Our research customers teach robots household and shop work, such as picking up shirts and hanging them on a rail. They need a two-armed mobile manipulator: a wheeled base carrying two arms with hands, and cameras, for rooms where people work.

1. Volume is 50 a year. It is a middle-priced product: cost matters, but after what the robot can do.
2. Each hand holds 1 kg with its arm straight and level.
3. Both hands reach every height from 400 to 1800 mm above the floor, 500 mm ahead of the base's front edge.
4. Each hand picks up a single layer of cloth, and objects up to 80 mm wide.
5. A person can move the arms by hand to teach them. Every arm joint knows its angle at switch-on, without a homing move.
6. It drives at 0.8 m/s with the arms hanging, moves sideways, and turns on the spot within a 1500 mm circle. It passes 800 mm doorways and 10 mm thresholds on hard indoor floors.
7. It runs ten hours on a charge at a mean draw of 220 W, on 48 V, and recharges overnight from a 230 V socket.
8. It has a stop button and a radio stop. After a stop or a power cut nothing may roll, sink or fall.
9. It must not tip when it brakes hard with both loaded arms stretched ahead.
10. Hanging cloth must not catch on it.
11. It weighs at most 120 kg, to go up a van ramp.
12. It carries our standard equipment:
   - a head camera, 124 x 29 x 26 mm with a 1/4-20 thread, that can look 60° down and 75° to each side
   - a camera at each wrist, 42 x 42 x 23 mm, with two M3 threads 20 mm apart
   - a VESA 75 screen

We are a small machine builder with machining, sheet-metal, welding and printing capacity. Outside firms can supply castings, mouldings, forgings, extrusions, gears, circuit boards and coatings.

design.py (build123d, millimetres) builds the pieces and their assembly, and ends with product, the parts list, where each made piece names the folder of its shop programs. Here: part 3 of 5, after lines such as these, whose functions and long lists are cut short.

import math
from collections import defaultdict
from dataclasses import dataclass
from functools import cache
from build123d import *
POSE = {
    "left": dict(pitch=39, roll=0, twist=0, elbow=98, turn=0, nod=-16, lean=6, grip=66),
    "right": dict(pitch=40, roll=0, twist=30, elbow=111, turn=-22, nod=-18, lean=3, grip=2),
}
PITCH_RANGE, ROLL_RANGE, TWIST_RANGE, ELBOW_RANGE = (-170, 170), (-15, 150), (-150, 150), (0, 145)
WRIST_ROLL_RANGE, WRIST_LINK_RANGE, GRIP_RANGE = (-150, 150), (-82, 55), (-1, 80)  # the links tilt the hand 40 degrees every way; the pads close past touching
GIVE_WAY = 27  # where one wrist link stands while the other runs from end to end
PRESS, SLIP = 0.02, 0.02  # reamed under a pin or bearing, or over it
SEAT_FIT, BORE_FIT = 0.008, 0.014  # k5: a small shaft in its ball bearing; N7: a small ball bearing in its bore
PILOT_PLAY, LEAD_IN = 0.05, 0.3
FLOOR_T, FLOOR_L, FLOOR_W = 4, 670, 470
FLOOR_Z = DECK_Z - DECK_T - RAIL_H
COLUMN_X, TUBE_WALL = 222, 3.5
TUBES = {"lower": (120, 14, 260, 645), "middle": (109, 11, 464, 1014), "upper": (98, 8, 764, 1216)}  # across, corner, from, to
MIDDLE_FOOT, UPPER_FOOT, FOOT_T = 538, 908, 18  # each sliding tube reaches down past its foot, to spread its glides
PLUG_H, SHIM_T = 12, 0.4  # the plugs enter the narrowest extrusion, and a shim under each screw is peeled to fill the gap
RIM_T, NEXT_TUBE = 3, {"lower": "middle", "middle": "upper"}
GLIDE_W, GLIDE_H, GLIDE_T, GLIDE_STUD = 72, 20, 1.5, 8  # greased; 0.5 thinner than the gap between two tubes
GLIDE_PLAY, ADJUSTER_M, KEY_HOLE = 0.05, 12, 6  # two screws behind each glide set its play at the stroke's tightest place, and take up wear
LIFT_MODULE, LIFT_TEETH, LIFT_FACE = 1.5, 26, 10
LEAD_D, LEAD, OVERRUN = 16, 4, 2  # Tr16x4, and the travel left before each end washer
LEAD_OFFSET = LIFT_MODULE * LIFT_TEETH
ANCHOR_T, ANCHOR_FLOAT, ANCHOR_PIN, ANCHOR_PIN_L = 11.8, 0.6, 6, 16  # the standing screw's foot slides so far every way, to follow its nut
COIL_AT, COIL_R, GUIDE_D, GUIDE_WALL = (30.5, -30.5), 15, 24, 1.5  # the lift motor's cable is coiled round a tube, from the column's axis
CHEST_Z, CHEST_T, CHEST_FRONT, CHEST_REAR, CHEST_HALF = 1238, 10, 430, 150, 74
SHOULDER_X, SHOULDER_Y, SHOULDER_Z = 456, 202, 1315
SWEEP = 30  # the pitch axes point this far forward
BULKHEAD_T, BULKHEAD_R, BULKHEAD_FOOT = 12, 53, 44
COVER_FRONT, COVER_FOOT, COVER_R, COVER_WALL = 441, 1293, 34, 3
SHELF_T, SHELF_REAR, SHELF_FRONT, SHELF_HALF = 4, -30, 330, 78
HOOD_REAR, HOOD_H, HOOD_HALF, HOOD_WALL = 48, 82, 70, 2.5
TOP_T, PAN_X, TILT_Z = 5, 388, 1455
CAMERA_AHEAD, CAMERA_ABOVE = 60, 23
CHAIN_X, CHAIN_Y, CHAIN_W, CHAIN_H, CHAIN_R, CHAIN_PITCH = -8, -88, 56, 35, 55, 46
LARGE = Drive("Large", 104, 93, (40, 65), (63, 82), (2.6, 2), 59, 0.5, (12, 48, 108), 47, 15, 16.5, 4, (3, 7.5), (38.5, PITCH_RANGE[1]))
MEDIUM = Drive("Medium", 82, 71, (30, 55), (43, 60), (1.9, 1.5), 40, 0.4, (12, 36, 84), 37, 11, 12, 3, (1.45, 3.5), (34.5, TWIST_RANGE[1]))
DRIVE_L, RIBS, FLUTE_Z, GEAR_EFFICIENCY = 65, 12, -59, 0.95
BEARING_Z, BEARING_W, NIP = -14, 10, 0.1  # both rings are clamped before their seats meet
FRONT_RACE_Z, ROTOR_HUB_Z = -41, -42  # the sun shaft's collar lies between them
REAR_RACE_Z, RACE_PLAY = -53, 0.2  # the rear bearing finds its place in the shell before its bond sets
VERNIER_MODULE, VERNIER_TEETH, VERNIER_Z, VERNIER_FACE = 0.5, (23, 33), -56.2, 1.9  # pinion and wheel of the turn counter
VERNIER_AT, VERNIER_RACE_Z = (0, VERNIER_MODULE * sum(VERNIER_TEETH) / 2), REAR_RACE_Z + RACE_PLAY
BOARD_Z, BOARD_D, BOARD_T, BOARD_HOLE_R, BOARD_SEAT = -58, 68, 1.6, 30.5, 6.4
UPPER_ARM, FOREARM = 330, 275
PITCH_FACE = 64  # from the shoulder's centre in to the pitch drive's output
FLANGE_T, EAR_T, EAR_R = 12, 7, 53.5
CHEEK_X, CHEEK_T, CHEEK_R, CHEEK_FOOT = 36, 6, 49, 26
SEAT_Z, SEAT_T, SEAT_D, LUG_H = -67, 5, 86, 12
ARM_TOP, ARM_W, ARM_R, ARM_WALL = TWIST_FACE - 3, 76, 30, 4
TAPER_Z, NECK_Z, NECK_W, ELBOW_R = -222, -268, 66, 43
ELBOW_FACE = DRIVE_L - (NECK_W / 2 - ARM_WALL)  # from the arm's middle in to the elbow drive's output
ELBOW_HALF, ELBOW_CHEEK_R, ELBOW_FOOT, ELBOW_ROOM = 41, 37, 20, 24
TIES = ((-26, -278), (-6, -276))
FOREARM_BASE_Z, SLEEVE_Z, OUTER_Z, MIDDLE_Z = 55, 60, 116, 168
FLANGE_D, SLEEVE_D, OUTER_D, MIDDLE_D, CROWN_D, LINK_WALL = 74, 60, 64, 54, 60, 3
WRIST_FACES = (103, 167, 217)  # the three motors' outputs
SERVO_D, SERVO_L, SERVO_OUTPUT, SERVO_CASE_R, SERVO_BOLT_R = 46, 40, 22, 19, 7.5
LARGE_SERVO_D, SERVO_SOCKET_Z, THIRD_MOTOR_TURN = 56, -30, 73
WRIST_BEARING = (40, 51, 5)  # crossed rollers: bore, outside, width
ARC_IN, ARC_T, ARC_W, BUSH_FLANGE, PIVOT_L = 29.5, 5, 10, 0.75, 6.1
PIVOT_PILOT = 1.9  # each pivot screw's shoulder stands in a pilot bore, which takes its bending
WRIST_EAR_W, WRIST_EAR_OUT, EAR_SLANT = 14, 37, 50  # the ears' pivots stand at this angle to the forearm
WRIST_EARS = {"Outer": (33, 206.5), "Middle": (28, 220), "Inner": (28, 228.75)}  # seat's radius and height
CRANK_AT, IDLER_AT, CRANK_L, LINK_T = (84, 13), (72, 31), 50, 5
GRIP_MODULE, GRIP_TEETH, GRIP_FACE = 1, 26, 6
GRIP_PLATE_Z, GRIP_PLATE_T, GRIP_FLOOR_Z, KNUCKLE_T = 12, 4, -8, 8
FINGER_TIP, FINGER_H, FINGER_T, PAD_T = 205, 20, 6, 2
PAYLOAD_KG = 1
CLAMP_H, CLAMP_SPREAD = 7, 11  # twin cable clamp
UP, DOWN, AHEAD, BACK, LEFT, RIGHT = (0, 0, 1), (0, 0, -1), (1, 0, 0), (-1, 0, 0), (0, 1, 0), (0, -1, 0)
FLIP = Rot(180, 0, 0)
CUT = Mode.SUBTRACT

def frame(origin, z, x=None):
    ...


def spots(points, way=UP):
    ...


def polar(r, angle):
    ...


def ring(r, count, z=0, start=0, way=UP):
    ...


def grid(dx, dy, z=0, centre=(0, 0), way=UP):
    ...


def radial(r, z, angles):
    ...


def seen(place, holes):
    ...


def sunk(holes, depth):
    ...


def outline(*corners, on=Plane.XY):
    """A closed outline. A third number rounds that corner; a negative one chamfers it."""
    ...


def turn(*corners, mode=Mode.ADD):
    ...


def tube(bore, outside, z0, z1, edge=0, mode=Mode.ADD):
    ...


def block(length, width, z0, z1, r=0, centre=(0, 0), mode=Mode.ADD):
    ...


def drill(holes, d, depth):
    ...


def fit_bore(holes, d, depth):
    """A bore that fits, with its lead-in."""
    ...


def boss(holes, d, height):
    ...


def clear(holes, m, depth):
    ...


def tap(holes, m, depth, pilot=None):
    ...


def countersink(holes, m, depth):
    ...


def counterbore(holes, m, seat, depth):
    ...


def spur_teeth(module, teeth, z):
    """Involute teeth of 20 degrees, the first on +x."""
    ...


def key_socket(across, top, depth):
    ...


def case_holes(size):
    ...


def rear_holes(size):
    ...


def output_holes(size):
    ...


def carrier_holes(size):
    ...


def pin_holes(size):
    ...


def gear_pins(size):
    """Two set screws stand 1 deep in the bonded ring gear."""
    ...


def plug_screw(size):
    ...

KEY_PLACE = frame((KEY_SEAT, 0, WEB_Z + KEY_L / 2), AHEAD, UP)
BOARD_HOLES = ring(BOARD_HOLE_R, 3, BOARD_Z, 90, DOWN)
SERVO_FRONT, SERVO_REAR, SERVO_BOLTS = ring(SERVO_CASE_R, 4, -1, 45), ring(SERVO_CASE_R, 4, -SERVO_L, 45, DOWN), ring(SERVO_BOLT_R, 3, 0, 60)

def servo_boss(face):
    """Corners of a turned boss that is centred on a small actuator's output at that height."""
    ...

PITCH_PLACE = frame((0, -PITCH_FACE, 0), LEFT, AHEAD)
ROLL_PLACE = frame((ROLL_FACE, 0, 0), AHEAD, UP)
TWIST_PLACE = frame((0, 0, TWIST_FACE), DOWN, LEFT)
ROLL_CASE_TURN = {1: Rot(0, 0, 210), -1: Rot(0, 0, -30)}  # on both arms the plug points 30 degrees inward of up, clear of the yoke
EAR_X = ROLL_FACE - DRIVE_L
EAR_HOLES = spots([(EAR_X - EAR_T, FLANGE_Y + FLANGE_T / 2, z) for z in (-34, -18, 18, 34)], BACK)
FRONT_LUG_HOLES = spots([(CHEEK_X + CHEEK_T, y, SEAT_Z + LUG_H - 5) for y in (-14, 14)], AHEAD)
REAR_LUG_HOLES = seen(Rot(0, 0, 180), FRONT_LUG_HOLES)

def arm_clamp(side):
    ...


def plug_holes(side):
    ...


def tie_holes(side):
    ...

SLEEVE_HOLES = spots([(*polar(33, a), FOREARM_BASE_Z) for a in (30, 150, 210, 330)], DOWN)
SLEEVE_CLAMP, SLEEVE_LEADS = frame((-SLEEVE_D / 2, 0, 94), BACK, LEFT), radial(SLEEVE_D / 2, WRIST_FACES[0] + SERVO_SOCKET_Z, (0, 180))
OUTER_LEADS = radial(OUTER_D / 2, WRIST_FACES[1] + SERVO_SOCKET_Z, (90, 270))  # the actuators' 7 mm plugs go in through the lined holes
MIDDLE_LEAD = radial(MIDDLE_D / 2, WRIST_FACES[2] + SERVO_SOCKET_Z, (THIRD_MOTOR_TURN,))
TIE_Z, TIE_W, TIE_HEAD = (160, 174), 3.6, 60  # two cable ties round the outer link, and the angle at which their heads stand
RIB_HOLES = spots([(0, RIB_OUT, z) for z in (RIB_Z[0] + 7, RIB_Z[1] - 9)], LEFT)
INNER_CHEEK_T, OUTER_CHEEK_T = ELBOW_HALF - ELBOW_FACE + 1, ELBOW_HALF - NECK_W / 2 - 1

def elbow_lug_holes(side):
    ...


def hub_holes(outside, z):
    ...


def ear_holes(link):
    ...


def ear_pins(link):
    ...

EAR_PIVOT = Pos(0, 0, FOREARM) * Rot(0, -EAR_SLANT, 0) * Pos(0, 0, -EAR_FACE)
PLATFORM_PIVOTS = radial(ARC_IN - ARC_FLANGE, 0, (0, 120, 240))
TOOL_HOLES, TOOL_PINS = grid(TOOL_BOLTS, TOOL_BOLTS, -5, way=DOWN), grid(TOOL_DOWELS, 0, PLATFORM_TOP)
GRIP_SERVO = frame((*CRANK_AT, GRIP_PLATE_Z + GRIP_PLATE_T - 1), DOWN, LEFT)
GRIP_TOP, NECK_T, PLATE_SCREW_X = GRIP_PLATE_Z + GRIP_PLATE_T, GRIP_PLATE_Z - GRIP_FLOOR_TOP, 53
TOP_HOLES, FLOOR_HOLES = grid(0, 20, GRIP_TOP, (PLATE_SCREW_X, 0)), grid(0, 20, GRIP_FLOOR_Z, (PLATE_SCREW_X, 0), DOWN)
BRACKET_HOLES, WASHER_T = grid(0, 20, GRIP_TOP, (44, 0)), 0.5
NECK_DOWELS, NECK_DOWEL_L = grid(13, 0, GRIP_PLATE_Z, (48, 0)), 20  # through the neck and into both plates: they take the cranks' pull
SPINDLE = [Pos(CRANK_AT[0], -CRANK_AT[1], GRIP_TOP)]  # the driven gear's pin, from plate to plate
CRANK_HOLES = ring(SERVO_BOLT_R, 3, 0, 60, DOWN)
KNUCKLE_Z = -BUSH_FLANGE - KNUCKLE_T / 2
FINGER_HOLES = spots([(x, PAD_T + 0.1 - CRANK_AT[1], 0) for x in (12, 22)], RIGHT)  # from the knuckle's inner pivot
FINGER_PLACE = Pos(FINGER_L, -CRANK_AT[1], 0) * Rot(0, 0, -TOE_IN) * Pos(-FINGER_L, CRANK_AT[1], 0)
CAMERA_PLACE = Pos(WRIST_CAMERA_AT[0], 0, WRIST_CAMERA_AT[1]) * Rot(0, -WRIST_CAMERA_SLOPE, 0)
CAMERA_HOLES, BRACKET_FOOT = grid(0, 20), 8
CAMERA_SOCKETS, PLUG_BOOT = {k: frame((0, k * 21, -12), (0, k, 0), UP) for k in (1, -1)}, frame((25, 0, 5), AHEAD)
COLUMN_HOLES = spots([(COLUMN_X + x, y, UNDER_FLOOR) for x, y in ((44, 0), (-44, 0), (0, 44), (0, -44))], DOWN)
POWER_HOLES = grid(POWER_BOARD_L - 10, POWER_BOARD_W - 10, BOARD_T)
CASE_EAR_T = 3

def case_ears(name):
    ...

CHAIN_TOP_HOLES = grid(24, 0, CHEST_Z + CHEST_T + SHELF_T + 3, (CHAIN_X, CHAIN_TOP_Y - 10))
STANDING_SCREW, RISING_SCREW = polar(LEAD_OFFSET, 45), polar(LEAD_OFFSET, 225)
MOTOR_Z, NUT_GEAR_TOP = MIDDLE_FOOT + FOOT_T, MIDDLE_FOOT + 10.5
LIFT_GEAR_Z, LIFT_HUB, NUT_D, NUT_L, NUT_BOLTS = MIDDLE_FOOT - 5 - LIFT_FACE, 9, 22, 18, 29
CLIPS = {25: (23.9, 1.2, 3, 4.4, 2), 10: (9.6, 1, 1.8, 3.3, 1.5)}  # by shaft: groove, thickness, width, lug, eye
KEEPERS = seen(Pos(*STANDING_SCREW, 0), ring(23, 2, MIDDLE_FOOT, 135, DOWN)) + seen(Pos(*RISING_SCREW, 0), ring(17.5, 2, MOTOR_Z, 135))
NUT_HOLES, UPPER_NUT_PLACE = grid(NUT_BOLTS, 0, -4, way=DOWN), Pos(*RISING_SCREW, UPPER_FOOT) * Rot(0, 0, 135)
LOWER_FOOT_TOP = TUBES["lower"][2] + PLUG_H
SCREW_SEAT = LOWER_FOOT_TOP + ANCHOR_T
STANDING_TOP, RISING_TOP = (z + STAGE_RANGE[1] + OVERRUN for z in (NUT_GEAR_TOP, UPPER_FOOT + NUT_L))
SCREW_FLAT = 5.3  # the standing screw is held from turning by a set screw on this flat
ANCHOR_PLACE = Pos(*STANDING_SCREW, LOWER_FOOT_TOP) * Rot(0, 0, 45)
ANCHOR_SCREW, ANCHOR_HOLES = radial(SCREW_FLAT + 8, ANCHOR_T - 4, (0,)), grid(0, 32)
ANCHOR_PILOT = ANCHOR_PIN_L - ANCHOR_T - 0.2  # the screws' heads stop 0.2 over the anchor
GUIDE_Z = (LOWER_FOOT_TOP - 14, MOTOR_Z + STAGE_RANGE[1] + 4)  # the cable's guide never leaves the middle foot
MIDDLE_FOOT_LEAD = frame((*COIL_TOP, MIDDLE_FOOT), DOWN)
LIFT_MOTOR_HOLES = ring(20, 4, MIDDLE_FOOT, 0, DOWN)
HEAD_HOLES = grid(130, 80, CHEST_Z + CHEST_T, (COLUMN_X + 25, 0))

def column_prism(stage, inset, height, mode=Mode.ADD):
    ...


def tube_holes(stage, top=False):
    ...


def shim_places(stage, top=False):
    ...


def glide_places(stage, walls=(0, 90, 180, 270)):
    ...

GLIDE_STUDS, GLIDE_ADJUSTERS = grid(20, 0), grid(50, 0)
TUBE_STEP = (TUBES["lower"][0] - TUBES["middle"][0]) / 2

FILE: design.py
GLIDE_LIFT = TUBE_STEP - TUBE_WALL - GLIDE_T - GLIDE_PLAY  # off its own tube, as set


def adjuster_holes(stage, **which):
    return [place * hole for place in glide_places(stage, **which) for hole in GLIDE_ADJUSTERS]


def key_holes(stage):
    """In the rear and right walls, over the next tube's adjusters. Those at the front and left are set before that tube goes in."""
    return sunk(adjuster_holes(NEXT_TUBE[stage], walls=(180, 270)), -TUBE_STEP)


def make_column_tube(stage):
    _, _, z0, z1 = TUBES[stage]
    with BuildPart() as section:
        with Locations((0, 0, z0)):
            column_prism(stage, 0, z1 - z0)
            column_prism(stage, TUBE_WALL, z1 - z0, CUT)
        countersink(tube_holes(stage) + (tube_holes(stage, True) if stage == "upper" else []), 4, TUBE_WALL)
        if stage != "lower":
            drill([place * stud for place in glide_places(stage) for stud in GLIDE_STUDS], GLIDE_STUD, TUBE_WALL)
            tap(adjuster_holes(stage), ADJUSTER_M, TUBE_WALL, TUBE_WALL)
        if stage in NEXT_TUBE:
            fit_bore(key_holes(stage), KEY_HOLE, TUBE_WALL)  # plugged flush
    return section.part


def make_column_rim(stage):
    """Closes the gap at a tube's top."""
    with BuildPart() as rim:
        with Locations((0, 0, TUBES[stage][3])):
            column_prism(stage, -0.5, RIM_T)
            column_prism(NEXT_TUBE[stage], -0.4, RIM_T, CUT)
    return rim.part


def make_glide():  # its studs carry the drag, and the next tube keeps it in
    with BuildPart() as glide:
        block(GLIDE_W, GLIDE_H, 0, GLIDE_T, 3)
        boss(GLIDE_STUDS, GLIDE_STUD + 0.08, TUBE_WALL - 0.1)
        drill(sunk(GLIDE_ADJUSTERS, -GLIDE_T), 5, GLIDE_T)  # for the key
    return glide.part


def column_foot(stage, z, height):
    with Locations((0, 0, z)):
        column_prism(stage, TUBE_WALL + SHIM_T, height)
    tap(shim_places(stage), 4, 8)


def make_lower_foot():
    top = LOWER_FOOT_TOP
    with BuildPart() as foot:
        with Locations((0, 0, FLOOR_Z)):
            column_prism("lower", 0, top - PLUG_H - FLOOR_Z)
        column_foot("lower", top - PLUG_H, PLUG_H)
        tap(sunk(seen(Pos(-COLUMN_X, 0, 0), COLUMN_HOLES), FLOOR_T), 8, top - FLOOR_Z, top - FLOOR_Z)
        drill([ANCHOR_PLACE], 12, top - FLOOR_Z)  # room for the head of the anchor's screw
        drill(seen(ANCHOR_PLACE, ANCHOR_HOLES), ANCHOR_PIN, ANCHOR_PILOT)
        tap(sunk(seen(ANCHOR_PLACE, ANCHOR_HOLES), ANCHOR_PILOT), ANCHOR_PIN - 1, 11)
        drill([Pos(*COIL_AT, top)], GUIDE_D + 0.2, top - GUIDE_Z[0])
        drill([Pos(0, 0, top)], 56, top - FLOOR_Z)
    return foot.part


def make_screw_anchor():
    """It lies greased on the lower foot. Two shoulder screws in wide holes keep it from turning and lifting."""
    with BuildPart() as anchor:
        with BuildSketch():
            SlotOverall(46, 24, rotation=90)
        extrude(amount=ANCHOR_T)
        fit_bore([Pos(0, 0, ANCHOR_T)], 12 + SLIP, 8)
        clear([Pos(0, 0, ANCHOR_T)], 6, ANCHOR_T)
        drill(sunk(ANCHOR_HOLES, -ANCHOR_T), ANCHOR_PIN + 2 * ANCHOR_FLOAT, ANCHOR_T)
        tap(ANCHOR_SCREW, 5, 9, 9)
    return anchor.part


def make_cable_guide():
    with BuildPart() as guide:
        tube(GUIDE_D - 2 * GUIDE_WALL, GUIDE_D, *GUIDE_Z)
    return guide.part


def make_middle_foot():
    with BuildPart() as foot:
        column_foot("middle", MIDDLE_FOOT, FOOT_T)
        fit_bore([Pos(0, 0, MOTOR_Z)], 22 + PILOT_PLAY, FOOT_T)
        counterbore(LIFT_MOTOR_HOLES, 4, 6, FOOT_T)
        fit_bore([frame((*STANDING_SCREW, MIDDLE_FOOT), DOWN)], 37 - PRESS, 7)  # bearing 6805
        drill([Pos(*STANDING_SCREW, MOTOR_Z)], 34.5, FOOT_T)
        fit_bore([Pos(*RISING_SCREW, MOTOR_Z)], 26 - PRESS, 8)  # bearing 6000
        drill([Pos(*RISING_SCREW, MOTOR_Z)], 22, FOOT_T)
        tap(KEEPERS, 4, 8)
        drill([MIDDLE_FOOT_LEAD], 12, FOOT_T)
        drill([Pos(*COIL_AT, MOTOR_Z)], GUIDE_D + 2, FOOT_T)
        drill([Pos(*polar(LEAD_OFFSET, 135), MOTOR_Z)], 20, FOOT_T)  # air for the motor
    return foot.part


def make_upper_foot():
    top = UPPER_FOOT + FOOT_T
    with BuildPart() as foot:
        column_foot("upper", UPPER_FOOT, FOOT_T)
        fit_bore([frame((*RISING_SCREW, UPPER_FOOT), DOWN)], NUT_D + PILOT_PLAY, top - UPPER_FOOT)
        tap(sunk(seen(UPPER_NUT_PLACE, NUT_HOLES), 4), 3, 7)
        drill([Pos(*STANDING_SCREW, top)], 20, top - UPPER_FOOT)
        drill([Pos(*COIL_AT, top)], GUIDE_D + 2, top - UPPER_FOOT)
        drill([Pos(0, 0, top)], 48, top - UPPER_FOOT)
    return foot.part


def make_column_head():
    z = TUBES["upper"][3]
    with BuildPart() as head:
        block(170, 108, z, CHEST_Z, 8, (HEAD_HOLES[0].position.X - COLUMN_X + 65, 0))
        with Locations((0, 0, z - PLUG_H)):
            column_prism("upper", TUBE_WALL + SHIM_T, PLUG_H)
        block(62, 62, z - PLUG_H, CHEST_Z, 10, mode=CUT)
        block(44, 56, z + 5, CHEST_Z, 10, (76, 0), CUT)
        tap(shim_places("upper", True), 4, 8)
        tap(sunk(seen(Pos(-COLUMN_X, 0, 0), HEAD_HOLES), CHEST_T), 6, 13)
    return head.part


def make_lift_motor():
    with BuildPart() as motor:
        turn((5.05, MOTOR_Z - 3), (11, MOTOR_Z - 3, -0.4), (11, MOTOR_Z), (26, MOTOR_Z, -1), (26, MOTOR_Z + 45), (24, MOTOR_Z + 47), (24, MOTOR_Z + 124), (23.5, MOTOR_Z + 124.5), (24, MOTOR_Z + 125),
             (24, MOTOR_Z + 155, -3), (0, MOTOR_Z + 155), (0, MOTOR_Z + 20), (5.05, MOTOR_Z + 20))
        drill(sunk(LIFT_MOTOR_HOLES, MOTOR_Z - MIDDLE_FOOT), 4, 10)
    return motor.part


def journal(top):
    """A 10 mm shaft end for a lift gear, with a flat for its set screw."""
    tube(0, 10, LIFT_GEAR_Z - LIFT_HUB, top, 0.5)
    block(4, 10, LIFT_GEAR_Z - LIFT_HUB, LIFT_GEAR_Z, centre=(6.5, 0), mode=CUT)


def make_lift_motor_shaft():
    with BuildPart() as shaft:
        journal(MOTOR_Z + 20)
    return shaft.part


LIFT_SET_SCREW = radial(10.5, LIFT_GEAR_Z - LIFT_HUB / 2, (0,))

def make_lift_gear():
    with BuildPart() as gear:
        extrude(spur_teeth(LIFT_MODULE, LIFT_TEETH, LIFT_GEAR_Z), LIFT_FACE, dir=UP)
        tube(0, 21, LIFT_GEAR_Z - LIFT_HUB, LIFT_GEAR_Z)
        drill([Pos(0, 0, LIFT_GEAR_Z + LIFT_FACE)], 10 + SLIP, LIFT_FACE + LIFT_HUB)
        tap(LIFT_SET_SCREW, 4, 7, 7)
    return gear.part


def clip_groove(shaft, z, way):
    """From the bearing's face at z, up or down."""
    groove, t = CLIPS[shaft][:2]
    tube(groove, shaft + 1, *sorted((z, z + way * (t + 0.1))), mode=CUT)


def make_nut_gear():
    foot, top, seat = LIFT_GEAR_Z - LIFT_HUB, LIFT_GEAR_Z + LIFT_FACE, (25 + SEAT_FIT) / 2  # bearing 6805
    with BuildPart() as gear:
        extrude(spur_teeth(LIFT_MODULE, LIFT_TEETH, LIFT_GEAR_Z), LIFT_FACE, dir=UP)
        turn((0, foot), (17.5, foot, -0.5), (17.5, top), (14.2, top), (14.2, MIDDLE_FOOT), (seat, MIDDLE_FOOT), (seat, NUT_GEAR_TOP, -0.4), (0, NUT_GEAR_TOP))
        clip_groove(25, MIDDLE_FOOT + 7, 1)
        drill([frame((0, 0, foot), DOWN)], NUT_D + PILOT_PLAY, NUT_L + 1)
        tap(sunk(seen(Pos(0, 0, foot), NUT_HOLES), 4), 3, 7)
        drill([frame((0, 0, foot), DOWN)], LEAD_D + 1, NUT_GEAR_TOP - foot)
    return gear.part


def make_lead_nut():  # its flange lies under z = 0
    with BuildPart() as nut:
        with BuildSketch():
            Circle(NUT_D / 2 + 1)
            SlotCenterToCenter(NUT_BOLTS, 9)
        extrude(amount=-4)
        turn((0, 0), (NUT_D / 2, 0), (NUT_D / 2, NUT_L, -0.5), (0, NUT_L))
        drill([Pos(0, 0, NUT_L)], LEAD_D + 0.06, NUT_L + 4)
        countersink(NUT_HOLES, 3, 4)
    return nut.part


STANDING_ENDS, RISING_END = [frame((0, 0, SCREW_SEAT - 7.5), DOWN), Pos(0, 0, STANDING_TOP)], [Pos(0, 0, RISING_TOP)]


def make_standing_screw():
    foot = SCREW_SEAT - 7.5
    with BuildPart() as screw:
        turn((0, foot), (6, foot, -0.5), (6, SCREW_SEAT), (LEAD_D / 2, SCREW_SEAT), (LEAD_D / 2, STANDING_TOP, -1), (0, STANDING_TOP))
        block(4, 12, foot, SCREW_SEAT, centre=(SCREW_FLAT + 2, 0), mode=CUT)
        drill(STANDING_ENDS, 6, 16)
    return screw.part


def make_rising_screw():
    with BuildPart() as screw:
        journal(MOTOR_Z + 1)
        tube(0, 10 + SEAT_FIT, MOTOR_Z - 8, MOTOR_Z)  # bearing 6000
        clip_groove(10, MOTOR_Z - 8, -1)
        tube(0, LEAD_D, MOTOR_Z, RISING_TOP, 0.6)
        drill(RISING_END, 6, 16)
    return screw.part


# ================================================================ chest and head
PLATE_Z = CHEST_Z + CHEST_T
SHELF_Z, TOP_Z = PLATE_Z + SHELF_T, SHOULDER_Z + BULKHEAD_R
SHOULDERS = {k: Pos(SHOULDER_X, k * SHOULDER_Y, SHOULDER_Z) * Rot(0, 0, -k * SWEEP) for k in (1, -1)}
BULKHEADS = {k: SHOULDERS[k] * Pos(0, -k * (PITCH_FACE + DRIVE_L), -SHOULDER_Z) * Rot(0, 0, 0 if k > 0 else 180) for k in (1, -1)}  # the face under the drive
BULKHEAD_FOOT_HOLES = spots([(x, -BULKHEAD_T / 2, CHEST_Z) for x in (-33, 0, 33)], DOWN)
BULKHEAD_TOP_HOLES = spots([(x, -BULKHEAD_T / 2, TOP_Z + TOP_T) for x in (-8.5, 8.5)])
COVER_BOSS, COVER_SCREW_Z = 10, 1306
COVER_SCREWS = {k: frame((k * (BULKHEAD_R + COVER_BOSS), -BULKHEAD_T / 2, COVER_SCREW_Z), (k, 0, 0)) for k in (1, -1)}  # one bulkhead is turned round, so both edges are tapped
TOP_REAR, TOP_FRONT = 362, 412
SHELF_HOLES = grid(150, 30, SHELF_Z, (242, 0))
HOOD_HOLES = spots([(110, k * 61, PLATE_Z) for k in (1, -1)], DOWN) + spots([(315, k * 61, CHEST_Z) for k in (1, -1)], DOWN)
COVER_HOLES = grid(0, 90, TOP_Z + TOP_T, (TOP_FRONT - 8, 0))
HUB_X, HUB_SPACER = 407, 16
BRACE_L, BRACE_H, BRACE_T = 30, 34, 6  # in the corner between the chest plate and each bulkhead
BRACES = [frame((CHEST_FRONT - 1 - BRACE_T / 2, k * 54.5, PLATE_Z), (-k, 0, 0), (0, -k, 0)) for k in (1, -1)]
BRACE_HOLES = spots([(x, -CHEST_T, 0) for x in (5, 15)], RIGHT)
HUB_HOLES = grid(0, 60, CHEST_Z, (HUB_X, 0), DOWN)
CHEST_BOARD_PLACE = Pos(105, 0, SHELF_Z) * Rot(0, 0, 90)
CHEST_PANEL = {name: Pos(x, 0, SHELF_Z) * Rot(0, 0, 90) for name, x in (("Chest gateway", 193), ("Chest supply", 245))}
BUTTON_PLACE = frame((122, HOOD_HALF, SHELF_Z + 20), LEFT)
HOOD_LEADS = [frame((215, k * HOOD_HALF, SHELF_Z + 30), (0, k, 0)) for k in (1, -1)]
PAN_PLACE = Pos(PAN_X, 0, TOP_Z + 1)
NECK_FOOT_Z, NECK_FOOT_T, POST_T = TOP_Z + TOP_T + 1, 8, 6
TILT_PLACE = frame((0, SERVO_L / 2, 0), LEFT, AHEAD)
POST_HOLES = spots([(x, -SERVO_L / 2 - POST_T, NECK_FOOT_Z + NECK_FOOT_T / 2) for x in (-12, 12)], RIGHT)
HEAD_CAMERA = (26, 124, 29)  # deep, wide, high
YOKE_UNDER, YOKE_T = CAMERA_ABOVE + HEAD_CAMERA[2] / 2, 5


def both_bulkheads(holes):
    return [place * hole for place in BULKHEADS.values() for hole in holes]


def chest_half(x):
    """Half the chest's width at x, over the slanted bulkheads."""
    face = BULKHEADS[1].position
    return face.Y + (face.X - x) * math.tan(math.radians(SWEEP))


def mirrored(*corners):
    return [*corners, *[(x, -y, *more) for x, y, *more in reversed(corners)]]


def make_chest_plate():
    with BuildPart() as plate:
        plan = mirrored((CHEST_FRONT, chest_half(CHEST_FRONT), 3), (348, chest_half(348), 6), (322, CHEST_HALF, 12), (CHEST_REAR, CHEST_HALF, 4))
        extrude(outline(*plan, on=Plane.XY.offset(CHEST_Z)), CHEST_T, dir=UP)
        block(110, 56, CHEST_Z, PLATE_Z, 12, (242, 0), CUT)
        block(58, 90, CHEST_Z, PLATE_Z, 12, (368, 0), CUT)
        countersink(HEAD_HOLES, 6, CHEST_T)
        counterbore(both_bulkheads(BULKHEAD_FOOT_HOLES), 5, 5.5, CHEST_T)
        tap(sunk(SHELF_HOLES, SHELF_T), 5, CHEST_T, CHEST_T)
        clear(HOOD_HOLES[2:] + HUB_HOLES + [brace * hole for brace in BRACES for hole in BRACE_HOLES], 3, CHEST_T)
    return plate.part


def make_chest_brace():
    with BuildPart() as brace:
        extrude(outline((0, 0), (BRACE_L + 2, 0, -2), (0, BRACE_H + 2, -2)), BRACE_T / 2, both=True)
        tap(sunk(BRACE_HOLES, CHEST_T), 3, 8)
    return brace.part


def make_bulkhead():
    side = [(BULKHEAD_FOOT, PLATE_Z), (BULKHEAD_R, PLATE_Z + 30, 30), (BULKHEAD_R, TOP_Z, 40)]
    face = frame((0, DRIVE_L, SHOULDER_Z), LEFT, AHEAD)
    with BuildPart() as bulkhead:
        extrude(outline(*side, *[(-x, *more) for x, *more in reversed(side)], on=Plane.XZ), BULKHEAD_T, dir=RIGHT)
        drill([face * Pos(0, 0, -DRIVE_L)], 76, BULKHEAD_T)
        countersink(sunk(seen(face, rear_holes(LARGE)), -BULKHEAD_T), 3, BULKHEAD_T)
        tap(sunk(BULKHEAD_FOOT_HOLES, CHEST_T), 5, 10)
        tap(sunk(BULKHEAD_TOP_HOLES, TOP_T), 4, 9)
        tap(sunk(COVER_SCREWS.values(), COVER_BOSS), 3, 7)
    return bulkhead.part


def make_top_plate():
    top = TOP_Z + TOP_T
    with BuildPart() as plate:
        plan = mirrored((TOP_FRONT, chest_half(TOP_FRONT) - 0.5, 2), (374, chest_half(374) - 0.5, 4), (TOP_REAR, 80, 4))
        extrude(outline(*plan, on=Plane.XY.offset(TOP_Z)), TOP_T, dir=UP)
        drill([Pos(PAN_X, 0, top)], 27, TOP_T)
        countersink(sunk(seen(PAN_PLACE, SERVO_FRONT), -TOP_T) + COVER_HOLES, 3, TOP_T)
        countersink(both_bulkheads(BULKHEAD_TOP_HOLES), 4, TOP_T)
    return plate.part


def cover_screws():
    return [BULKHEADS[k] * screw for k, screw in COVER_SCREWS.items()]


def make_chest_cover():
    rear, top, wall = TOP_FRONT + 0.3, TOP_Z + TOP_T - 0.5, COVER_WALL
    with BuildPart() as cover:
        extrude(outline((COVER_FRONT, COVER_FOOT), (COVER_FRONT, top, COVER_R), (TOP_FRONT - 12, top), (TOP_FRONT - 12, top - wall), (COVER_FRONT - wall, top - wall, COVER_R - wall), (COVER_FRONT - wall, COVER_FOOT), on=Plane.XZ), 90, both=True)
        plan = mirrored((COVER_FRONT + 1, chest_half(COVER_FRONT + 1) - 0.5), (rear, chest_half(rear) - 0.5))
        extrude(outline(*plan, on=Plane.XY.offset(COVER_FOOT)), top - COVER_FOOT, dir=UP, mode=Mode.INTERSECT)
        for hole in COVER_HOLES:  # tabs under the top plate
            block(21, 16, TOP_Z - 7, TOP_Z, 2, (TOP_FRONT - 3, hole.position.Y))
            block(5, 16, TOP_Z - 1, top - wall + 1, centre=(rear + 2.5, hole.position.Y))
        block(10, 20, top - 14, top + 5, 2, (COVER_FRONT - 13, 0))  # lug in front of the neck
        drill(sunk(COVER_HOLES, TOP_T), 4, 7)  # heat-set inserts M3
        boss(cover_screws(), 9, COVER_BOSS)
        clear(cover_screws(), 3, COVER_BOSS)
    return cover.part


def make_chest_shelf():
    with BuildPart() as shelf:
        extrude(outline((SHELF_REAR, CHAIN_Y + CHAIN_R + 4, 5), (HOOD_REAR - 14, CHAIN_Y + CHAIN_R + 4, 5), (HOOD_REAR - 14, -CHEST_HALF, 5), (SHELF_FRONT, -CHEST_HALF, 3),
                        (SHELF_FRONT, CHEST_HALF, 3), (CHEST_REAR, CHEST_HALF), (SHELF_REAR, SHELF_HALF, 5), on=Plane.XY.offset(PLATE_Z)), SHELF_T, dir=UP)
        clear(SHELF_HOLES, 5, SHELF_T)
        clear(spots([(h.position.X, h.position.Y, SHELF_Z) for h in HOOD_HOLES]), 3, SHELF_T)
        tap(sunk(CHAIN_TOP_HOLES, 3) + sunk(seen(CHEST_BOARD_PLACE, POWER_HOLES), BOARD_T), 3, SHELF_T, SHELF_T)
        for name, place in CHEST_PANEL.items():
            tap(sunk(seen(place, case_ears(name)), CASE_EAR_T), 3, SHELF_T, SHELF_T)
    return shelf.part


HOOD_ROWS = ((0, 58, 34, 14), (7, 63, 50, 18), (19, 67, 66, 22), (36, 69, 77, 25), (60, HOOD_HALF, HOOD_H, 26), (SHELF_FRONT - HOOD_REAR, HOOD_HALF, HOOD_H, 26))  # from its rear: half width, height, corner


def make_hood():
    def skin(wall):
        rows = [(HOOD_REAR + x + wall * (1 - k / 4 if k < 5 else 1), half - wall, SHELF_Z + h - wall * (1.5 if k < 3 else 1), r - wall) for k, (x, half, h, r) in enumerate(HOOD_ROWS)]
        return [outline((-y, SHELF_Z - wall), (y, SHELF_Z - wall), (y, z, r), (-y, z, r), on=Plane.YZ.offset(x)) for x, y, z, r in rows]

    with BuildPart() as hood:
        loft(skin(0), ruled=True)
        loft(skin(HOOD_WALL), ruled=True, mode=CUT)
        for hole in HOOD_HOLES:
            block(12, 14, SHELF_Z, SHELF_Z + 8, 2, (hole.position.X, hole.position.Y + math.copysign(1, hole.position.Y)))
        drill(spots([(h.position.X, h.position.Y, SHELF_Z) for h in HOOD_HOLES], DOWN), 4, 8)  # heat-set inserts M3
        drill([BUTTON_PLACE], 12.4, 4)
        with BuildSketch(Plane.YZ.offset(HOOD_REAR)):  # way in for the chain's cables
            with Locations((20, SHELF_Z)):
                RectangleRounded(48, 48, 6)
        extrude(amount=5, mode=CUT)
        drill(HOOD_LEADS, 16, 4)  # ways out to the arms
    return hood.part


def make_push_button():
    with BuildPart() as button:
        turn((0, -14), (6, -14, -0.5), (6, 0), (9, 0), (9, 6, 2), (0, 6))
    return button.part


def make_button_nut():  # M12 x 0.75
    with BuildPart() as nut:
        with BuildSketch():
            RegularPolygon(7, 6, major_radius=False)
            Circle(6, mode=CUT)
        extrude(amount=-2.5)
    return nut.part


def make_usb_hub():
    with BuildPart() as hub:
        block(30, 104, PLATE_Z + HUB_SPACER, PLATE_Z + HUB_SPACER + 22, 2, (HUB_X, 0))
        fillet(hub.edges().group_by(Axis.Z)[-1], 1.5)
        with Locations((HUB_X - 15, 0, PLATE_Z + HUB_SPACER + 11)):
            with GridLocations(0, 17, 1, 5):  # sockets
                Box(8, 12, 6, mode=CUT)
        drill(sunk(HUB_HOLES, CHEST_T + HUB_SPACER), 3, 7)
    return hub.part


def make_neck_foot():
    face, top = TOP_Z + 1, NECK_FOOT_Z + NECK_FOOT_T
    with BuildPart() as foot:
        extrude(outline((-22, -SERVO_L / 2), (22, -SERVO_L / 2), (22, 22, 14), (-22, 22, 14), on=Plane.XY.offset(NECK_FOOT_Z)), NECK_FOOT_T, dir=UP)
        turn(*servo_boss(face), (12.5, NECK_FOOT_Z), (0, NECK_FOOT_Z))
        counterbore(sunk(seen(Pos(0, 0, face), SERVO_BOLTS), face - top), 3, 3, top - face)
        tap(sunk(POST_HOLES, POST_T), 4, 8)
    return foot.part


def make_neck_post():
    with BuildPart() as post:
        with BuildSketch(Plane.XZ.offset(SERVO_L / 2)) as plan:
            add(outline((-22, NECK_FOOT_Z), (22, NECK_FOOT_Z), (22, NECK_FOOT_Z + 12), (13, NECK_FOOT_Z + 34, 20), (13, TILT_Z), (-13, TILT_Z), (-13, NECK_FOOT_Z + 34, 20), (-22, NECK_FOOT_Z + 12)))
            with Locations((0, TILT_Z)):
                Circle(24)
                fillet([v for v in plan.vertices() if abs(abs(v.X) - 13) < 0.01 and v.Y > TILT_Z - 24], 8)
                Circle(12.5, mode=CUT)
        extrude(amount=POST_T)
        countersink(sunk(seen(Pos(0, 0, TILT_Z) * TILT_PLACE, SERVO_REAR), -POST_T), 3, POST_T)
        clear(POST_HOLES, 4, POST_T)
    return post.part


CAMERA_SCREW = Pos(CAMERA_AHEAD, 0, YOKE_UNDER + YOKE_T)


def make_camera_yoke():
    """About the tilt axis, looking level."""
    rear, front, top = CAMERA_AHEAD - HEAD_CAMERA[0] / 2 - 3, CAMERA_AHEAD + 16, YOKE_UNDER + YOKE_T
    with BuildPart() as yoke:
        with BuildSketch(Plane.XZ.offset(-SERVO_L / 2)):
            Circle(15)
            add(outline((-11, 10), (12, -9), (rear, YOKE_UNDER - 12), (rear, YOKE_UNDER), (front, YOKE_UNDER), (front, top), (24, top)))
        extrude(amount=-YOKE_T)
        block(front - rear + 8, SERVO_L / 2 + 14, YOKE_UNDER, top, 0, ((front + rear - 8) / 2, SERVO_L / 4 - 7 + 1))
        extrude(outline((-12, YOKE_UNDER), (SERVO_L / 2, YOKE_UNDER), (SERVO_L / 2, YOKE_UNDER - 14), on=Plane.YZ.offset(rear - 8)), 4, dir=AHEAD)  # gusset
        drill([CAMERA_SCREW], 6.6, YOKE_T)
        clear(sunk(seen(TILT_PLACE, SERVO_BOLTS), -YOKE_T), 3, YOKE_T)
    return yoke.part


def make_head_camera():  # 124 x 29 x 26, with a 1/4-20 thread
    deep, wide, high = HEAD_CAMERA
    with BuildPart() as camera:
        with BuildSketch(Plane.YZ):
            RectangleRounded(wide, high, 11)
        extrude(amount=deep / 2, both=True)
        fillet(camera.edges().group_by(Axis.X)[0], 5)
        with BuildSketch(Plane.YZ.offset(deep / 2)):
            RectangleRounded(wide - 4, high - 4, 9)
        extrude(amount=-1, mode=CUT)
        drill([Pos(0, 0, high / 2)], 6.35, 8)
    return camera.part


def make_head_camera_glass():
    deep, wide, high = HEAD_CAMERA
    with BuildPart() as glass:
        with BuildSketch(Plane.YZ.offset(deep / 2)):
            RectangleRounded(wide - 4, high - 4, 9)
        extrude(amount=-1)
        drill(spots([(deep / 2, y, 0) for y in (-47.5, -11, 15, 47.5)], AHEAD), 10, 0.4)
    return glass.part


def make_camera_screw():  # 1/4-20 x 11
    with BuildPart() as screw:
        turn((0, -11), (3.175, -11, -0.6), (3.175, 0), (6, 0), (6, 4, -0.8), (0, 4))
        key_socket(4, 4, 3)
    return screw.part


# ================================================================ how it goes together
# Every screw and set screw in metal goes in with medium thread locker. "glue" on a round seat is retaining compound.
ROBOT = Rot(0, 0, 180)
PLACES, BODIES = defaultdict(list), defaultdict(list, base=[])
JOINS, JOINTS, COUPLES, LOOPS, DRIVES, TOOLS, WHEELS, STATORS = [], [], [], [], [], [], [], {}


def point(place, at=(0, 0, 0)):
    return [round(v, 11) for v in (place * Pos(*at)).position]


def heading(place, way=UP):
    return [round(v, 13) for v in ((place * Pos(*way)).position - place.position).normalized()]


def new_copy(body, piece, place):
    PLACES[piece].append(place)
    BODIES[body].append(f"{piece}-{len(PLACES[piece])}")
    return BODIES[body][-1]


class Bench:
    """Steps of assembly. Each copy comes from the side that `way` names in its own frame."""

    def __init__(self, name=None):
        self.name, self.steps = name, []

    def step(self, names, place, way, travel):
        self.steps.append({"put": names, "from": heading(place, way), "travel": travel})
        return names

    def put(self, body, piece, place, way=UP, travel=80, **joins):
        name = self.step([new_copy(body, piece, place)], place, way, travel)[0]
        JOINS.extend([name, other, kind] for kind, others in joins.items() for other in (others if isinstance(others, list) else [others]))
        return name

    def unit(self, place, *parts, way=UP, travel=80):
        return self.step([new_copy(body, piece, place) for body, piece in parts], place, way, travel)

    def screws(self, body, piece, place, holes, travel=30):
        names, by_way = [], defaultdict(list)
        for hole in seen(place, holes):
            by_way[tuple(round(v, 3) for v in heading(hole))].append(hole)
        for same in by_way.values():
            names += self.step([new_copy(body, piece, hole) for hole in same], same[0], UP, travel)
        return names

    def inserts(self, body, piece, place, holes, host, join="press", travel=30):
        JOINS.extend([name, host, join] for name in self.screws(body, piece, place, holes, travel))

    def clinched(self, piece, place, nuts, way):
        """A sheet of the base that gets its self-clinching nuts before it goes on."""
        sheet = Bench(f"{piece.lower()} {len(PLACES[piece]) + 1}")
        sheet.inserts("base", "Clinch nut M4", place, nuts, sheet.put("base", piece, place))
        self.fit(sheet, place, way, 80)

    def cable_clamp(self, body, place):
        self.put(body, "Cable clamp", place, travel=20)
        self.screws(body, "Cap screw M3x10", place, [Pos(0, 0, CLAMP_H)])

    def cable_tie(self, body, place, host):
        name = new_copy(body, "Cable tie", place)
        self.steps.append({"put": [name], "in_place": "tied"})
        JOINS.append([name, host, "tie"])

    def bearing(self, name, place, outer, inner, way=UP):
        """outer, inner: the body that carries that ring."""
        return self.unit(place, (outer, f"{name} outer ring"), (inner, f"{name} inner ring"), way=way)

    def fit(self, group, place, way=UP, travel=120):
        self.steps.append({"group": group.name, "steps": group.steps})
        self.step([f"@{group.name}"], place, way, travel)


def hinge(name, on, moves, place, way=UP, limits=None, now=0, **more):
    span = {"range": [round(limit - now, 2) for limit in limits]} if limits else {}
    JOINTS.append({"name": name, "type": "hinge", "on": on, "moves": moves, "at": point(place), "axis": heading(place, way), **span, **more})


def driven(joint, by, rated, peak, speed, **more):
    DRIVES.append({"joint": joint, "by": list(by), "rated": round(rated, 1), "peak": round(peak, 1), "speed": speed, **more})


def build_drive(joint, size, places, case, output, way, limits, now, speed):
    """One joint drive, built aside. places: of its case and its output; way: the joint's axis in the drive's frame."""
    place, turned = places
    bench, kind, rotor = Bench(f"{joint} drive"), size.name, f"{joint} rotor"
    carrier = bench.put(case, f"{kind} stator carrier", place)
    front = bench.bearing("Bearing 688", place * Pos(0, 0, FRONT_RACE_Z), case, rotor, DOWN)
    gear_set = (case, "ring gear", place), (output, "planet carrier", turned), (output, "planets", turned)
    ring_gear, _, planets = bench.step([new_copy(body, f"{kind} {part}", at) for body, part, at in gear_set], place, UP, 80)
    bench.screws(case, "Set screw M3x4", place, gear_pins(size))
    rollers = bench.bearing(f"{kind} roller bearing", place * Pos(0, 0, BEARING_Z), case, output)
    bench.put(case, f"{kind} front cover", place, press=rollers[0])
    flange = bench.put(output, f"{kind} output flange", turned, press=rollers[1])
    bench.screws(output, f"Countersunk screw M{size.m}x20", turned, carrier_holes(size))
    bench.put(output, f"Dowel {size.m}x10", turned * pin_holes(size)[0] * Pos(0, 0, -6), press=flange)
    stack, _ = bench.unit(place, (case, f"{kind} stator stack"), (case, f"{kind} stator windings"), way=DOWN)
    bench.put(case, f"{kind} lead duct", place, RIGHT, 20, glue=carrier)
    spindle = Bench(f"{joint} rotor parts")  # finished aside, then let in on a press, against the magnets' pull
    sun = spindle.put(rotor, f"{kind} sun shaft", turned)
    spindle.put(rotor, "Rotor key", turned * KEY_PLACE, travel=10)
    disc = spindle.put(rotor, f"{kind} rotor disc", turned, DOWN, press=sun)
    magnets = spindle.put(rotor, f"{kind} magnet ring", place, glue=disc)
    rear = spindle.bearing("Bearing 688", place * Pos(0, 0, REAR_RACE_Z), case, rotor, DOWN)
    pinion = spindle.put(rotor, "Vernier pinion", place * Rot(0, 0, 90), DOWN, glue=sun)
    spindle.put(rotor, "Encoder magnet", place * Pos(0, 0, VERNIER_Z), DOWN, glue=pinion)
    bench.fit(spindle, place, DOWN, 80)
    shell = bench.put(case, f"{kind} shell", place, DOWN, glue=rear[0])
    bench.screws(case, "Cap screw M3x16", place, case_holes(size))
    vernier, counter, beside = f"{joint} vernier", Bench(f"{joint} vernier parts"), place * Pos(*VERNIER_AT, 0) * Rot(0, 0, 90)
    wheel = counter.put(vernier, "Vernier wheel", beside)
    small = counter.bearing("Bearing 684", beside * Pos(0, 0, VERNIER_RACE_Z), case, vernier)
    counter.put(vernier, "Encoder magnet", beside * Pos(0, 0, VERNIER_Z), DOWN, glue=wheel)
    bench.fit(counter, place, DOWN, 30)
    bench.put(case, "Driver board", place * Pos(0, 0, BOARD_Z) * FLIP)
    bench.screws(case, "Cap screw M2.5x8", place, sunk(BOARD_HOLES, -BOARD_T))
    JOINS.extend([[front[0], carrier, "press"], [rear[1], sun, "press"], [ring_gear, carrier, "glue"], [stack, carrier, "glue"], [small[0], shell, "glue"], [small[1], wheel, "glue"]])
    STATORS[joint] = case, place, size
    hinge(joint, case, output, place, way, limits, now)
    hinge(rotor, case, rotor, place, way)
    hinge(vernier, case, vernier, beside * Pos(0, 0, VERNIER_RACE_Z), way)
    COUPLES.append({"follows": rotor, "drive": joint, "ratio": size.ratio, "between": [sun, planets], "unit": True})
    COUPLES.append({"follows": vernier, "drive": rotor, "ratio": -VERNIER_TEETH[0] / VERNIER_TEETH[1], "between": [wheel, pinion]})
    driven(joint, (stack, magnets), *(torque * size.ratio * GEAR_EFFICIENCY for torque in size.torque), speed)
    return bench


def plug_in(bench, joint):
    body, place, size = STATORS[joint]
    bench.put(body, f"{size.name} plug housing", place, BACK, 30)
    bench.screws(body, "Countersunk screw M3x14", place, plug_screw(size))


def servo(bench, joint, place, case, output, turned, way=DOWN, speed=360, kind="Actuator"):
    """A small actuator; `turned` is the place of its output."""
    names = bench.step([new_copy(case, f"{kind} case", place), new_copy(output, f"{kind} output", turned)], place, way, 80)
    driven(joint, names, *{"Actuator": (2, 5), "Large actuator": (3, 7)}[kind], speed)


def pivot(bench, place, link, link_body, pin_body, bush="Flanged bush", screw="Shoulder screw 4x8"):
    """A flanged bush in a link, before the link goes on; gives the step that screws it down."""
    bench.put(link_body, bush, place, DOWN, 20, press=link)
    return lambda later: later.put(pin_body, screw, place * Pos(0, 0, -PIVOT_PILOT), UP, 16)


def build_gripper(side, hand, opening):
    bench, palm = Bench(f"{side} gripper"), f"{side} hand"
    turned = {k: hand * Pos(CRANK_AT[0], k * CRANK_AT[1], 0) * Rot(0, 0, k * opening) for k in (1, -1)}
    crank = {1: f"{side} driving crank", -1: f"{side} driven crank"}
    top = Bench(f"{side} gripper top")
    top.put(palm, "Gripper top", hand)
    servo(top, f"{side} grip", hand * GRIP_SERVO, palm, crank[1], turned[1] * Pos(0, 0, GRIP_SERVO.position.Z) * FLIP, speed=120)
    top.screws(palm, "Countersunk screw M3x10", hand * GRIP_SERVO, sunk(SERVO_FRONT, -GRIP_PLATE_T))
    board = hand * GRIP_SERVO * Pos(0, 0, -SERVO_L) * FLIP
    for hole in ring(SERVO_CASE_R, 2, 0, 45):
        top.put(palm, "Spacer 3", board * hole)
    top.put(palm, "Gripper board", board * Pos(0, 0, 3))
    top.screws(palm, "Cap screw M3x10", board, ring(SERVO_CASE_R, 2, 3 + BOARD_T, 45))
    gears, links, fingers, follower = {}, {}, [], Bench(f"{side} driven gear")
    gears[1] = top.put(crank[1], "Driving gear", turned[1] * Pos(0, 0, LINK_T), DOWN)
    gears[-1] = follower.put(crank[-1], "Driven gear", turned[-1] * Rot(0, 0, 180 / GRIP_TEETH) * Pos(0, 0, LINK_T))
    for k, group, screw in ((1, top, "Countersunk screw M3x20"), (-1, follower, "Countersunk screw M3x10")):
        link = Bench(f"{crank[k]} link")
        links[k] = link.put(crank[k], "Crank link", turned[k])
        fingers.append(pivot(link, turned[k] * Pos(CRANK_L, 0, -BUSH_FLANGE), links[k], crank[k], f"{side} finger {1 if k > 0 else 2}"))
        group.fit(link, hand, DOWN)
        group.screws(crank[k], screw, turned[k], CRANK_HOLES)
    follower.put(crank[-1], "Flanged bush", turned[-1] * Pos(0, 0, -BUSH_FLANGE), DOWN, 20, press=links[-1])
    follower.put(crank[-1], "Flanged bush", turned[-1] * Pos(0, 0, LINK_T + GRIP_FACE + BUSH_FLANGE) * FLIP, DOWN, 20, press=gears[-1])
    bench.inserts(palm, "Dowel 3x20", hand, sunk(NECK_DOWELS, (NECK_T + NECK_DOWEL_L) / 2), bench.put(palm, "Gripper neck", hand))
    floor = Bench(f"{side} gripper floor")
    floor.inserts(palm, "Dowel 4x24", hand, sunk(SPINDLE, GRIP_TOP - GRIP_FLOOR_Z), floor.put(palm, "Gripper floor", hand))
    bench.fit(floor, hand, DOWN)
    bench.screws(palm, "Countersunk screw M3x12", hand, FLOOR_HOLES)
    idlers = {}
    for n, k in ((1, 1), (2, -1)):
        idler, link = f"{side} idler {n}", Bench(f"{side} idler link {n}")
        place = hand * Pos(IDLER_AT[0], k * IDLER_AT[1], 0) * Rot(0, 0, k * opening)
        name = link.put(idler, "Idler link", place)
        root = pivot(link, place * Pos(0, 0, -BUSH_FLANGE), name, idler, palm)
        idlers[k] = pivot(link, place * Pos(CRANK_L, 0, -BUSH_FLANGE), name, idler, f"{side} finger {n}")
        bench.fit(link, hand)
        root(bench)
        hinge(idler, palm, idler, place)
        LOOPS.append({"between": [f"{side} finger {n}", idler], "at": point(place, (CRANK_L, 0, 0)), "axis": heading(place)})
    bench.fit(follower, hand)
    bench.fit(top, hand)
    bench.screws(palm, "Countersunk screw M3x10", hand, TOP_HOLES)
    camera = Bench(f"{side} wrist camera")
    camera.inserts(palm, "Spacer 8", hand, BRACKET_HOLES, camera.put(palm, "Camera bracket", hand), "glue")
    eye, _ = camera.unit(hand * CAMERA_PLACE, (palm, "Wrist camera"), (palm, "Wrist camera glass"), way=DOWN)
    camera.screws(palm, "Cap screw M3x8", hand * CAMERA_PLACE, sunk(CAMERA_HOLES, -4))
    camera.put(palm, "Camera plug", hand * CAMERA_PLACE * CAMERA_SOCKETS[1 if side == "left" else -1], travel=20, press=eye)
    bench.fit(camera, hand)
    bench.screws(palm, "Washer M3", hand, sunk(BRACKET_HOLES, -BRACKET_FOOT))
    bench.screws(palm, "Cap screw M3x20", hand, sunk(BRACKET_HOLES, -BRACKET_FOOT - WASHER_T))
    for n, k in ((1, 1), (2, -1)):
        body, tip = f"{side} finger {n}", Bench(f"{side} finger {n} parts")
        knuckle = turned[k] * Pos(CRANK_L, 0, 0) * Rot(0, 0, -k * opening)
        place = knuckle * Pos(0, 0, KNUCKLE_Z) * Rot(0 if k > 0 else 180, 0, 0)
        tip.put(body, "Knuckle", place)
        finger = tip.put(body, "Finger", place * FINGER_PLACE, RIGHT)
        tip.screws(body, "Countersunk screw M3x12", place * FINGER_PLACE, FINGER_HOLES)
        tip.put(body, "Finger pad", place * FINGER_PLACE, RIGHT, glue=finger)
        bench.fit(tip, hand, DOWN)
        fingers[n - 1](bench)
        idlers[k](bench)
        hinge(body, crank[k], body, knuckle)
    hinge(f"{side} grip", palm, crank[1], turned[1], UP, GRIP_RANGE, opening)
    hinge(crank[-1], palm, crank[-1], turned[-1])
    COUPLES.append({"follows": crank[-1], "drive": f"{side} grip", "ratio": -1, "between": [gears[-1], gears[1]]})
    TOOLS.append({"on": f"Gripper neck-{len(PLACES['Gripper neck'])}", "at": point(hand, (FINGER_TIP - 20, 0, KNUCKLE_Z)), "payload_kg": PAYLOAD_KG})
    return bench

def build_wrist(bench, side, forearm, elbow_side, pose):
    """Three nested links, each joined to the platform by an arc. All six pivots point at the wrist's centre."""
    centre = forearm * Pos(0, 0, FOREARM)
    attitude = Rot(0, 0, -pose["turn"]) * Rot(0, -pose["nod"], 0) * Rot(pose["lean"], 0, 0)
    platform, angles = centre * attitude, []
    for hole in PLATFORM_PIVOTS:
        x, y, z = heading(attitude * hole)
        angles.append(math.degrees(math.atan2(y, x) - math.acos(z / math.hypot(x, y) / math.tan(math.radians(EAR_SLANT)))))
    links = [forearm * Rot(0, 0, angle) for angle in angles]
    bodies = [f"{side} forearm"] + [f"{side} {name.lower()} link" for name in WRIST_EARS]
    joints = [f"{side} wrist {n}" for n in (1, 2, 3)]
    offsets = [-pose["turn"]] + [(b - a - 120 + 180) % 360 - 180 for a, b in zip(angles, angles[1:])]
    for k in range(3):
        hinge(joints[k], bodies[k], bodies[k + 1], forearm, UP, WRIST_LINK_RANGE if k else WRIST_ROLL_RANGE, offsets[k])
    for joint, other in ((JOINTS[-2], 2), (JOINTS[-1], 1)):  # three ears share one circle, so each link has its whole range when the other gives way
        joint["after"] = {joints[other]: round(GIVE_WAY - offsets[other], 2)}
    faces = [Pos(0, 0, z) for z in WRIST_FACES]

    root = Bench(f"{side} forearm root")
    sleeve = root.put(bodies[0], "Forearm sleeve", forearm)
    root.inserts(bodies[0], "Cable liner", forearm, SLEEVE_LEADS, sleeve)
    root.cable_clamp(bodies[0], forearm * SLEEVE_CLAMP)
    servo(root, joints[0], forearm * faces[0], bodies[0], bodies[1], links[0] * faces[0])
    root.screws(bodies[0], "Countersunk screw M3x10", forearm * faces[0], sunk(SERVO_FRONT, -5))
    races = root.bearing("Wrist bearing", forearm * Pos(0, 0, OUTER_Z - 1 - WRIST_BEARING[2]), bodies[0], bodies[1])
    root.put(bodies[1], "Outer hub", links[0], glue=races[1])
    JOINS.append([races[0], sleeve, "glue"])
    root.screws(bodies[1], "Cap screw M3x12", links[0] * faces[0], sunk(SERVO_BOLTS, -7))
    root.put(bodies[0], "Forearm base", elbow_side, DOWN)
    root.screws(bodies[0], "Cap screw M4x12", forearm, SLEEVE_HOLES)

    middle = Bench(f"{side} middle stage")
    middle.inserts(bodies[2], "Cable liner", links[1], MIDDLE_LEAD, middle.put(bodies[2], "Middle link", links[1]))
    third = links[1] * faces[2] * Rot(0, 0, THIRD_MOTOR_TURN)
    servo(middle, joints[2], third, bodies[2], bodies[3], links[2] * faces[2])
    middle.screws(bodies[2], "Countersunk screw M3x12", third, sunk(SERVO_FRONT, -8))
    middle.put(bodies[3], "Inner link", links[2])
    middle.screws(bodies[3], "Cap screw M3x16", links[2] * faces[2], sunk(SERVO_BOLTS, -10))
    glide = middle.put(bodies[1], "Wrist glide", links[0], DOWN)
    drive = Bench(f"{side} second wrist motor")
    servo(drive, joints[1], links[0] * faces[1] * Rot(0, 0, 90), bodies[1], bodies[2], links[1] * faces[1], kind="Large actuator")  # it carries two of the three arcs
    drive.put(bodies[2], "Middle hub", links[1])
    drive.screws(bodies[2], "Cap screw M3x10", links[1] * faces[1], sunk(SERVO_BOLTS, -5))
    middle.fit(drive, forearm, DOWN)
    middle.screws(bodies[2], "Countersunk screw M3x8", links[1], hub_holes(MIDDLE_D, MIDDLE_Z))
    outer = middle.put(bodies[1], "Outer link", links[0], DOWN, 130, press=glide)
    middle.inserts(bodies[1], "Cable liner", links[0], OUTER_LEADS, outer)
    middle.screws(bodies[1], "Countersunk screw M3x8", links[0] * faces[1], sunk(SERVO_REAR, -3))
    middle.put(bodies[1], "Forearm rib", links[0], LEFT, 20)
    middle.screws(bodies[1], "Countersunk screw M3x8", links[0], RIB_HOLES)
    for z in TIE_Z:
        middle.cable_tie(bodies[1], links[0] * Pos(0, 0, z) * Rot(0, 0, TIE_HEAD), outer)
    root.fit(middle, forearm)
    root.screws(bodies[1], "Countersunk screw M3x8", links[0], hub_holes(OUTER_D, OUTER_Z))

    bench.fit(root, forearm)
    bench.screws(bodies[0], "Countersunk screw M4x14", elbow_side, elbow_lug_holes(1) + elbow_lug_holes(-1))

    palm = f"{side} hand"
    _, socket = bench.step([new_copy(bodies[3], "Ball stud", centre), new_copy(palm, "Ball socket", platform)], centre, UP, 60)
    hand = Bench(f"{side} hand parts")
    hand.inserts(palm, "Dowel 3x10", platform, sunk(TOOL_PINS, 6), hand.put(palm, "Wrist platform", platform, press=socket))
    gripper = platform * frame((0, 0, 0), AHEAD, UP)
    hand.fit(build_gripper(side, gripper, pose["grip"]), platform)
    hand.screws(palm, "Cap screw M3x12", platform, sunk(TOOL_HOLES, 7))
    bench.fit(hand, platform)
    for k, name in enumerate(WRIST_EARS):
        arc, group = f"{side} arc {k + 1}", Bench(f"{side} arc {k + 1} parts")
        low, high = links[k] * EAR_PIVOT, platform * PLATFORM_PIVOTS[k]
        u, v = -Vector(heading(low)), Vector(heading(high))
        link = group.put(arc, "Wrist arc", frame(centre.position, u.cross(v), u))
        ear_screw, platform_screw = (pivot(group, at, link, arc, body, "Arc bush", "Shoulder screw 5x8") for at, body in ((low, bodies[k + 1]), (high, palm)))
        ear = group.put(bodies[k + 1], f"{name} ear", links[k], (1, 0, -1), 20)
        ear_screw(group)
        bench.fit(group, Location(), list(Vector(heading(links[k], AHEAD)) + v), 40)
        bench.screws(bodies[k + 1], "Countersunk screw M3x14" if k else "Countersunk screw M3x8", links[k], ear_holes(name))
        bench.inserts(bodies[k + 1], "Spring pin 2.5x14" if k else "Spring pin 2.5x8", links[k], sunk(ear_pins(name), 0 if k else -0.6), ear)
        platform_screw(bench)
        hinge(arc, bodies[k + 1], arc, low)
        if k:
            LOOPS.append({"between": [arc, palm], "at": point(high), "axis": heading(high)})
        else:
            hinge(f"{side} platform", arc, palm, high)
    return gripper, links


FRAMES = {}
DRIVE_STRING = ("shoulder pitch", "shoulder roll", "twist", "elbow")


def build_arm(bench, side):
    pose, k = POSE[side], 1 if side == "left" else -1
    outward = Rot(0 if k > 0 else 180, 0, 0)  # pieces that both arms share are turned over
    shoulder = ROBOT * SHOULDERS[k] * Rot(0, pose["pitch"], 0)
    yoke = shoulder * Rot(k * pose["roll"], 0, 0)
    upper = yoke * Rot(0, 0, k * pose["twist"])
    forearm = upper * Pos(0, 0, -UPPER_ARM) * Rot(0, -pose["elbow"], 0) * FLIP
    bodies = [f"{side} {name}" for name in ("shoulder", "yoke", "upper arm", "forearm")]
    saddle = shoulder * outward
    elbow_side = forearm * Rot(0, 0, 180 if k > 0 else 0)  # y outward
    roll_case = saddle * ROLL_PLACE * ROLL_CASE_TURN[k]
    twist_side = Rot(0, 0, 180 if k > 0 else 0)  # the plug points outward
    twist_case, twist_output = yoke * twist_side * TWIST_PLACE, upper * twist_side * TWIST_PLACE
    elbow_case = upper * frame((0, -k * ELBOW_FACE, -UPPER_ARM), (0, -k, 0), AHEAD)

    bench.fit(build_pitch_drive(side, saddle * PITCH_PLACE), ROBOT)
    bench.screws("chest", "Cap screw M5x12", ROBOT * BULKHEADS[k], sunk(BULKHEAD_FOOT_HOLES, 5.5))
    bench.put(bodies[0], "Shoulder flange", saddle, LEFT)
    bench.screws(bodies[0], "Cap screw M4x12", saddle * PITCH_PLACE, sunk(output_holes(LARGE), 6 + 1 - FLANGE_T))

    roll = build_drive(f"{side} shoulder roll", LARGE, (roll_case, yoke * ROLL_PLACE), bodies[0], bodies[1], (0, 0, k), ROLL_RANGE, pose["roll"], 180)
    ear = roll.put(bodies[0], "Roll ear", saddle, BACK)
    roll.screws(bodies[0], "Countersunk screw M3x14", roll_case, sunk(rear_holes(LARGE), -EAR_T))
    bench.fit(roll, saddle, LEFT)
    bench.screws(bodies[0], "Countersunk screw M5x16", saddle, EAR_HOLES)
    idler = Bench(f"{side} roll idler parts")  # the cheek lies on the anvil, and the ram bears on the inner ring
    cheek = idler.put(bodies[1], "Rear cheek", yoke, BACK)
    races = idler.bearing("Bearing 6803", saddle * frame((EAR_X - EAR_T, 0, 0), AHEAD), bodies[0], bodies[1])
    bench.fit(idler, yoke, BACK, 80)  # the yoke is screwed together before the outer ring's bond sets
    JOINS.extend([[cheek, races[1], "press"], [races[0], ear, "glue"]])
    bench.put(bodies[1], "Front cheek", yoke, AHEAD)
    bench.screws(bodies[1], "Countersunk screw M4x12", yoke * ROLL_PLACE, sunk(output_holes(LARGE), 1 - CHEEK_T))

    twist = build_drive(f"{side} twist", MEDIUM, (twist_case, twist_output), bodies[1], bodies[2], (0, 0, -k), TWIST_RANGE, pose["twist"], 240)
    twist.put(bodies[1], "Twist seat", yoke)
    twist.screws(bodies[1], "Countersunk screw M3x12", twist_case, sunk(rear_holes(MEDIUM), -SEAT_T))
    bench.fit(twist, yoke, DOWN)
    bench.screws(bodies[1], "Countersunk screw M5x14", yoke, FRONT_LUG_HOLES + REAR_LUG_HOLES)
    bench.put(bodies[2], "Arm plug", upper * twist_side, DOWN)
    bench.screws(bodies[2], "Countersunk screw M3x14", twist_output, sunk(output_holes(MEDIUM), -6))

    elbow_output = elbow_side * frame((0, -ELBOW_FACE, 0), RIGHT, AHEAD)
    elbow = build_drive(f"{side} elbow", MEDIUM, (elbow_case, elbow_output), bodies[2], bodies[3], (0, 0, k), ELBOW_RANGE, pose["elbow"], 240)
    out, back = (0, k, 0), (0, -k, 0)
    outer = elbow.put(bodies[2], f"{side.title()} outer arm half", upper, out)
    elbow.screws(bodies[2], "Countersunk screw M3x12", elbow_case, sunk(rear_holes(MEDIUM), -ARM_WALL))
    elbow.cable_clamp(bodies[2], upper * arm_clamp(k))
    for x, z in TIES:
        elbow.put(bodies[2], "Arm tie", upper * frame((x, k * (NECK_W / 2 - ARM_WALL), z), back))
    elbow.screws(bodies[2], "Countersunk screw M4x12", upper, tie_holes(k))
    elbow.put(bodies[2], "Elbow window", upper * frame((0, k * (ELBOW_HALF - 2), -UPPER_ARM), out), glue=outer)
    bench.fit(elbow, upper, out)
    bench.screws(bodies[2], "Countersunk screw M4x10", upper, plug_holes(k))
    bench.put(bodies[2], f"{side.title()} inner arm half", upper, back)
    bench.screws(bodies[2], "Countersunk screw M4x10", upper, plug_holes(-k))
    bench.screws(bodies[2], "Countersunk screw M4x12", upper, tie_holes(-k))

    races = bench.bearing("Elbow bearing", elbow_side * frame((0, ELBOW_HALF - OUTER_CHEEK_T, 0), LEFT), bodies[3], bodies[2])
    JOINS.append([races[1], outer, "glue"])
    bench.put(bodies[3], "Outer elbow cheek", elbow_side, LEFT, glue=races[0])
    bench.put(bodies[3], "Inner elbow cheek", elbow_side, RIGHT)
    bench.screws(bodies[3], "Countersunk screw M3x12", elbow_output, sunk(output_holes(MEDIUM), 1 - INNER_CHEEK_T))
    gripper, links = build_wrist(bench, side, forearm, elbow_side, pose)
    for joint in DRIVE_STRING:
        plug_in(bench, f"{side} {joint}")
    FRAMES[side] = dict(shoulder=shoulder, yoke=yoke, upper=upper, forearm=forearm, links=links, hand=gripper)
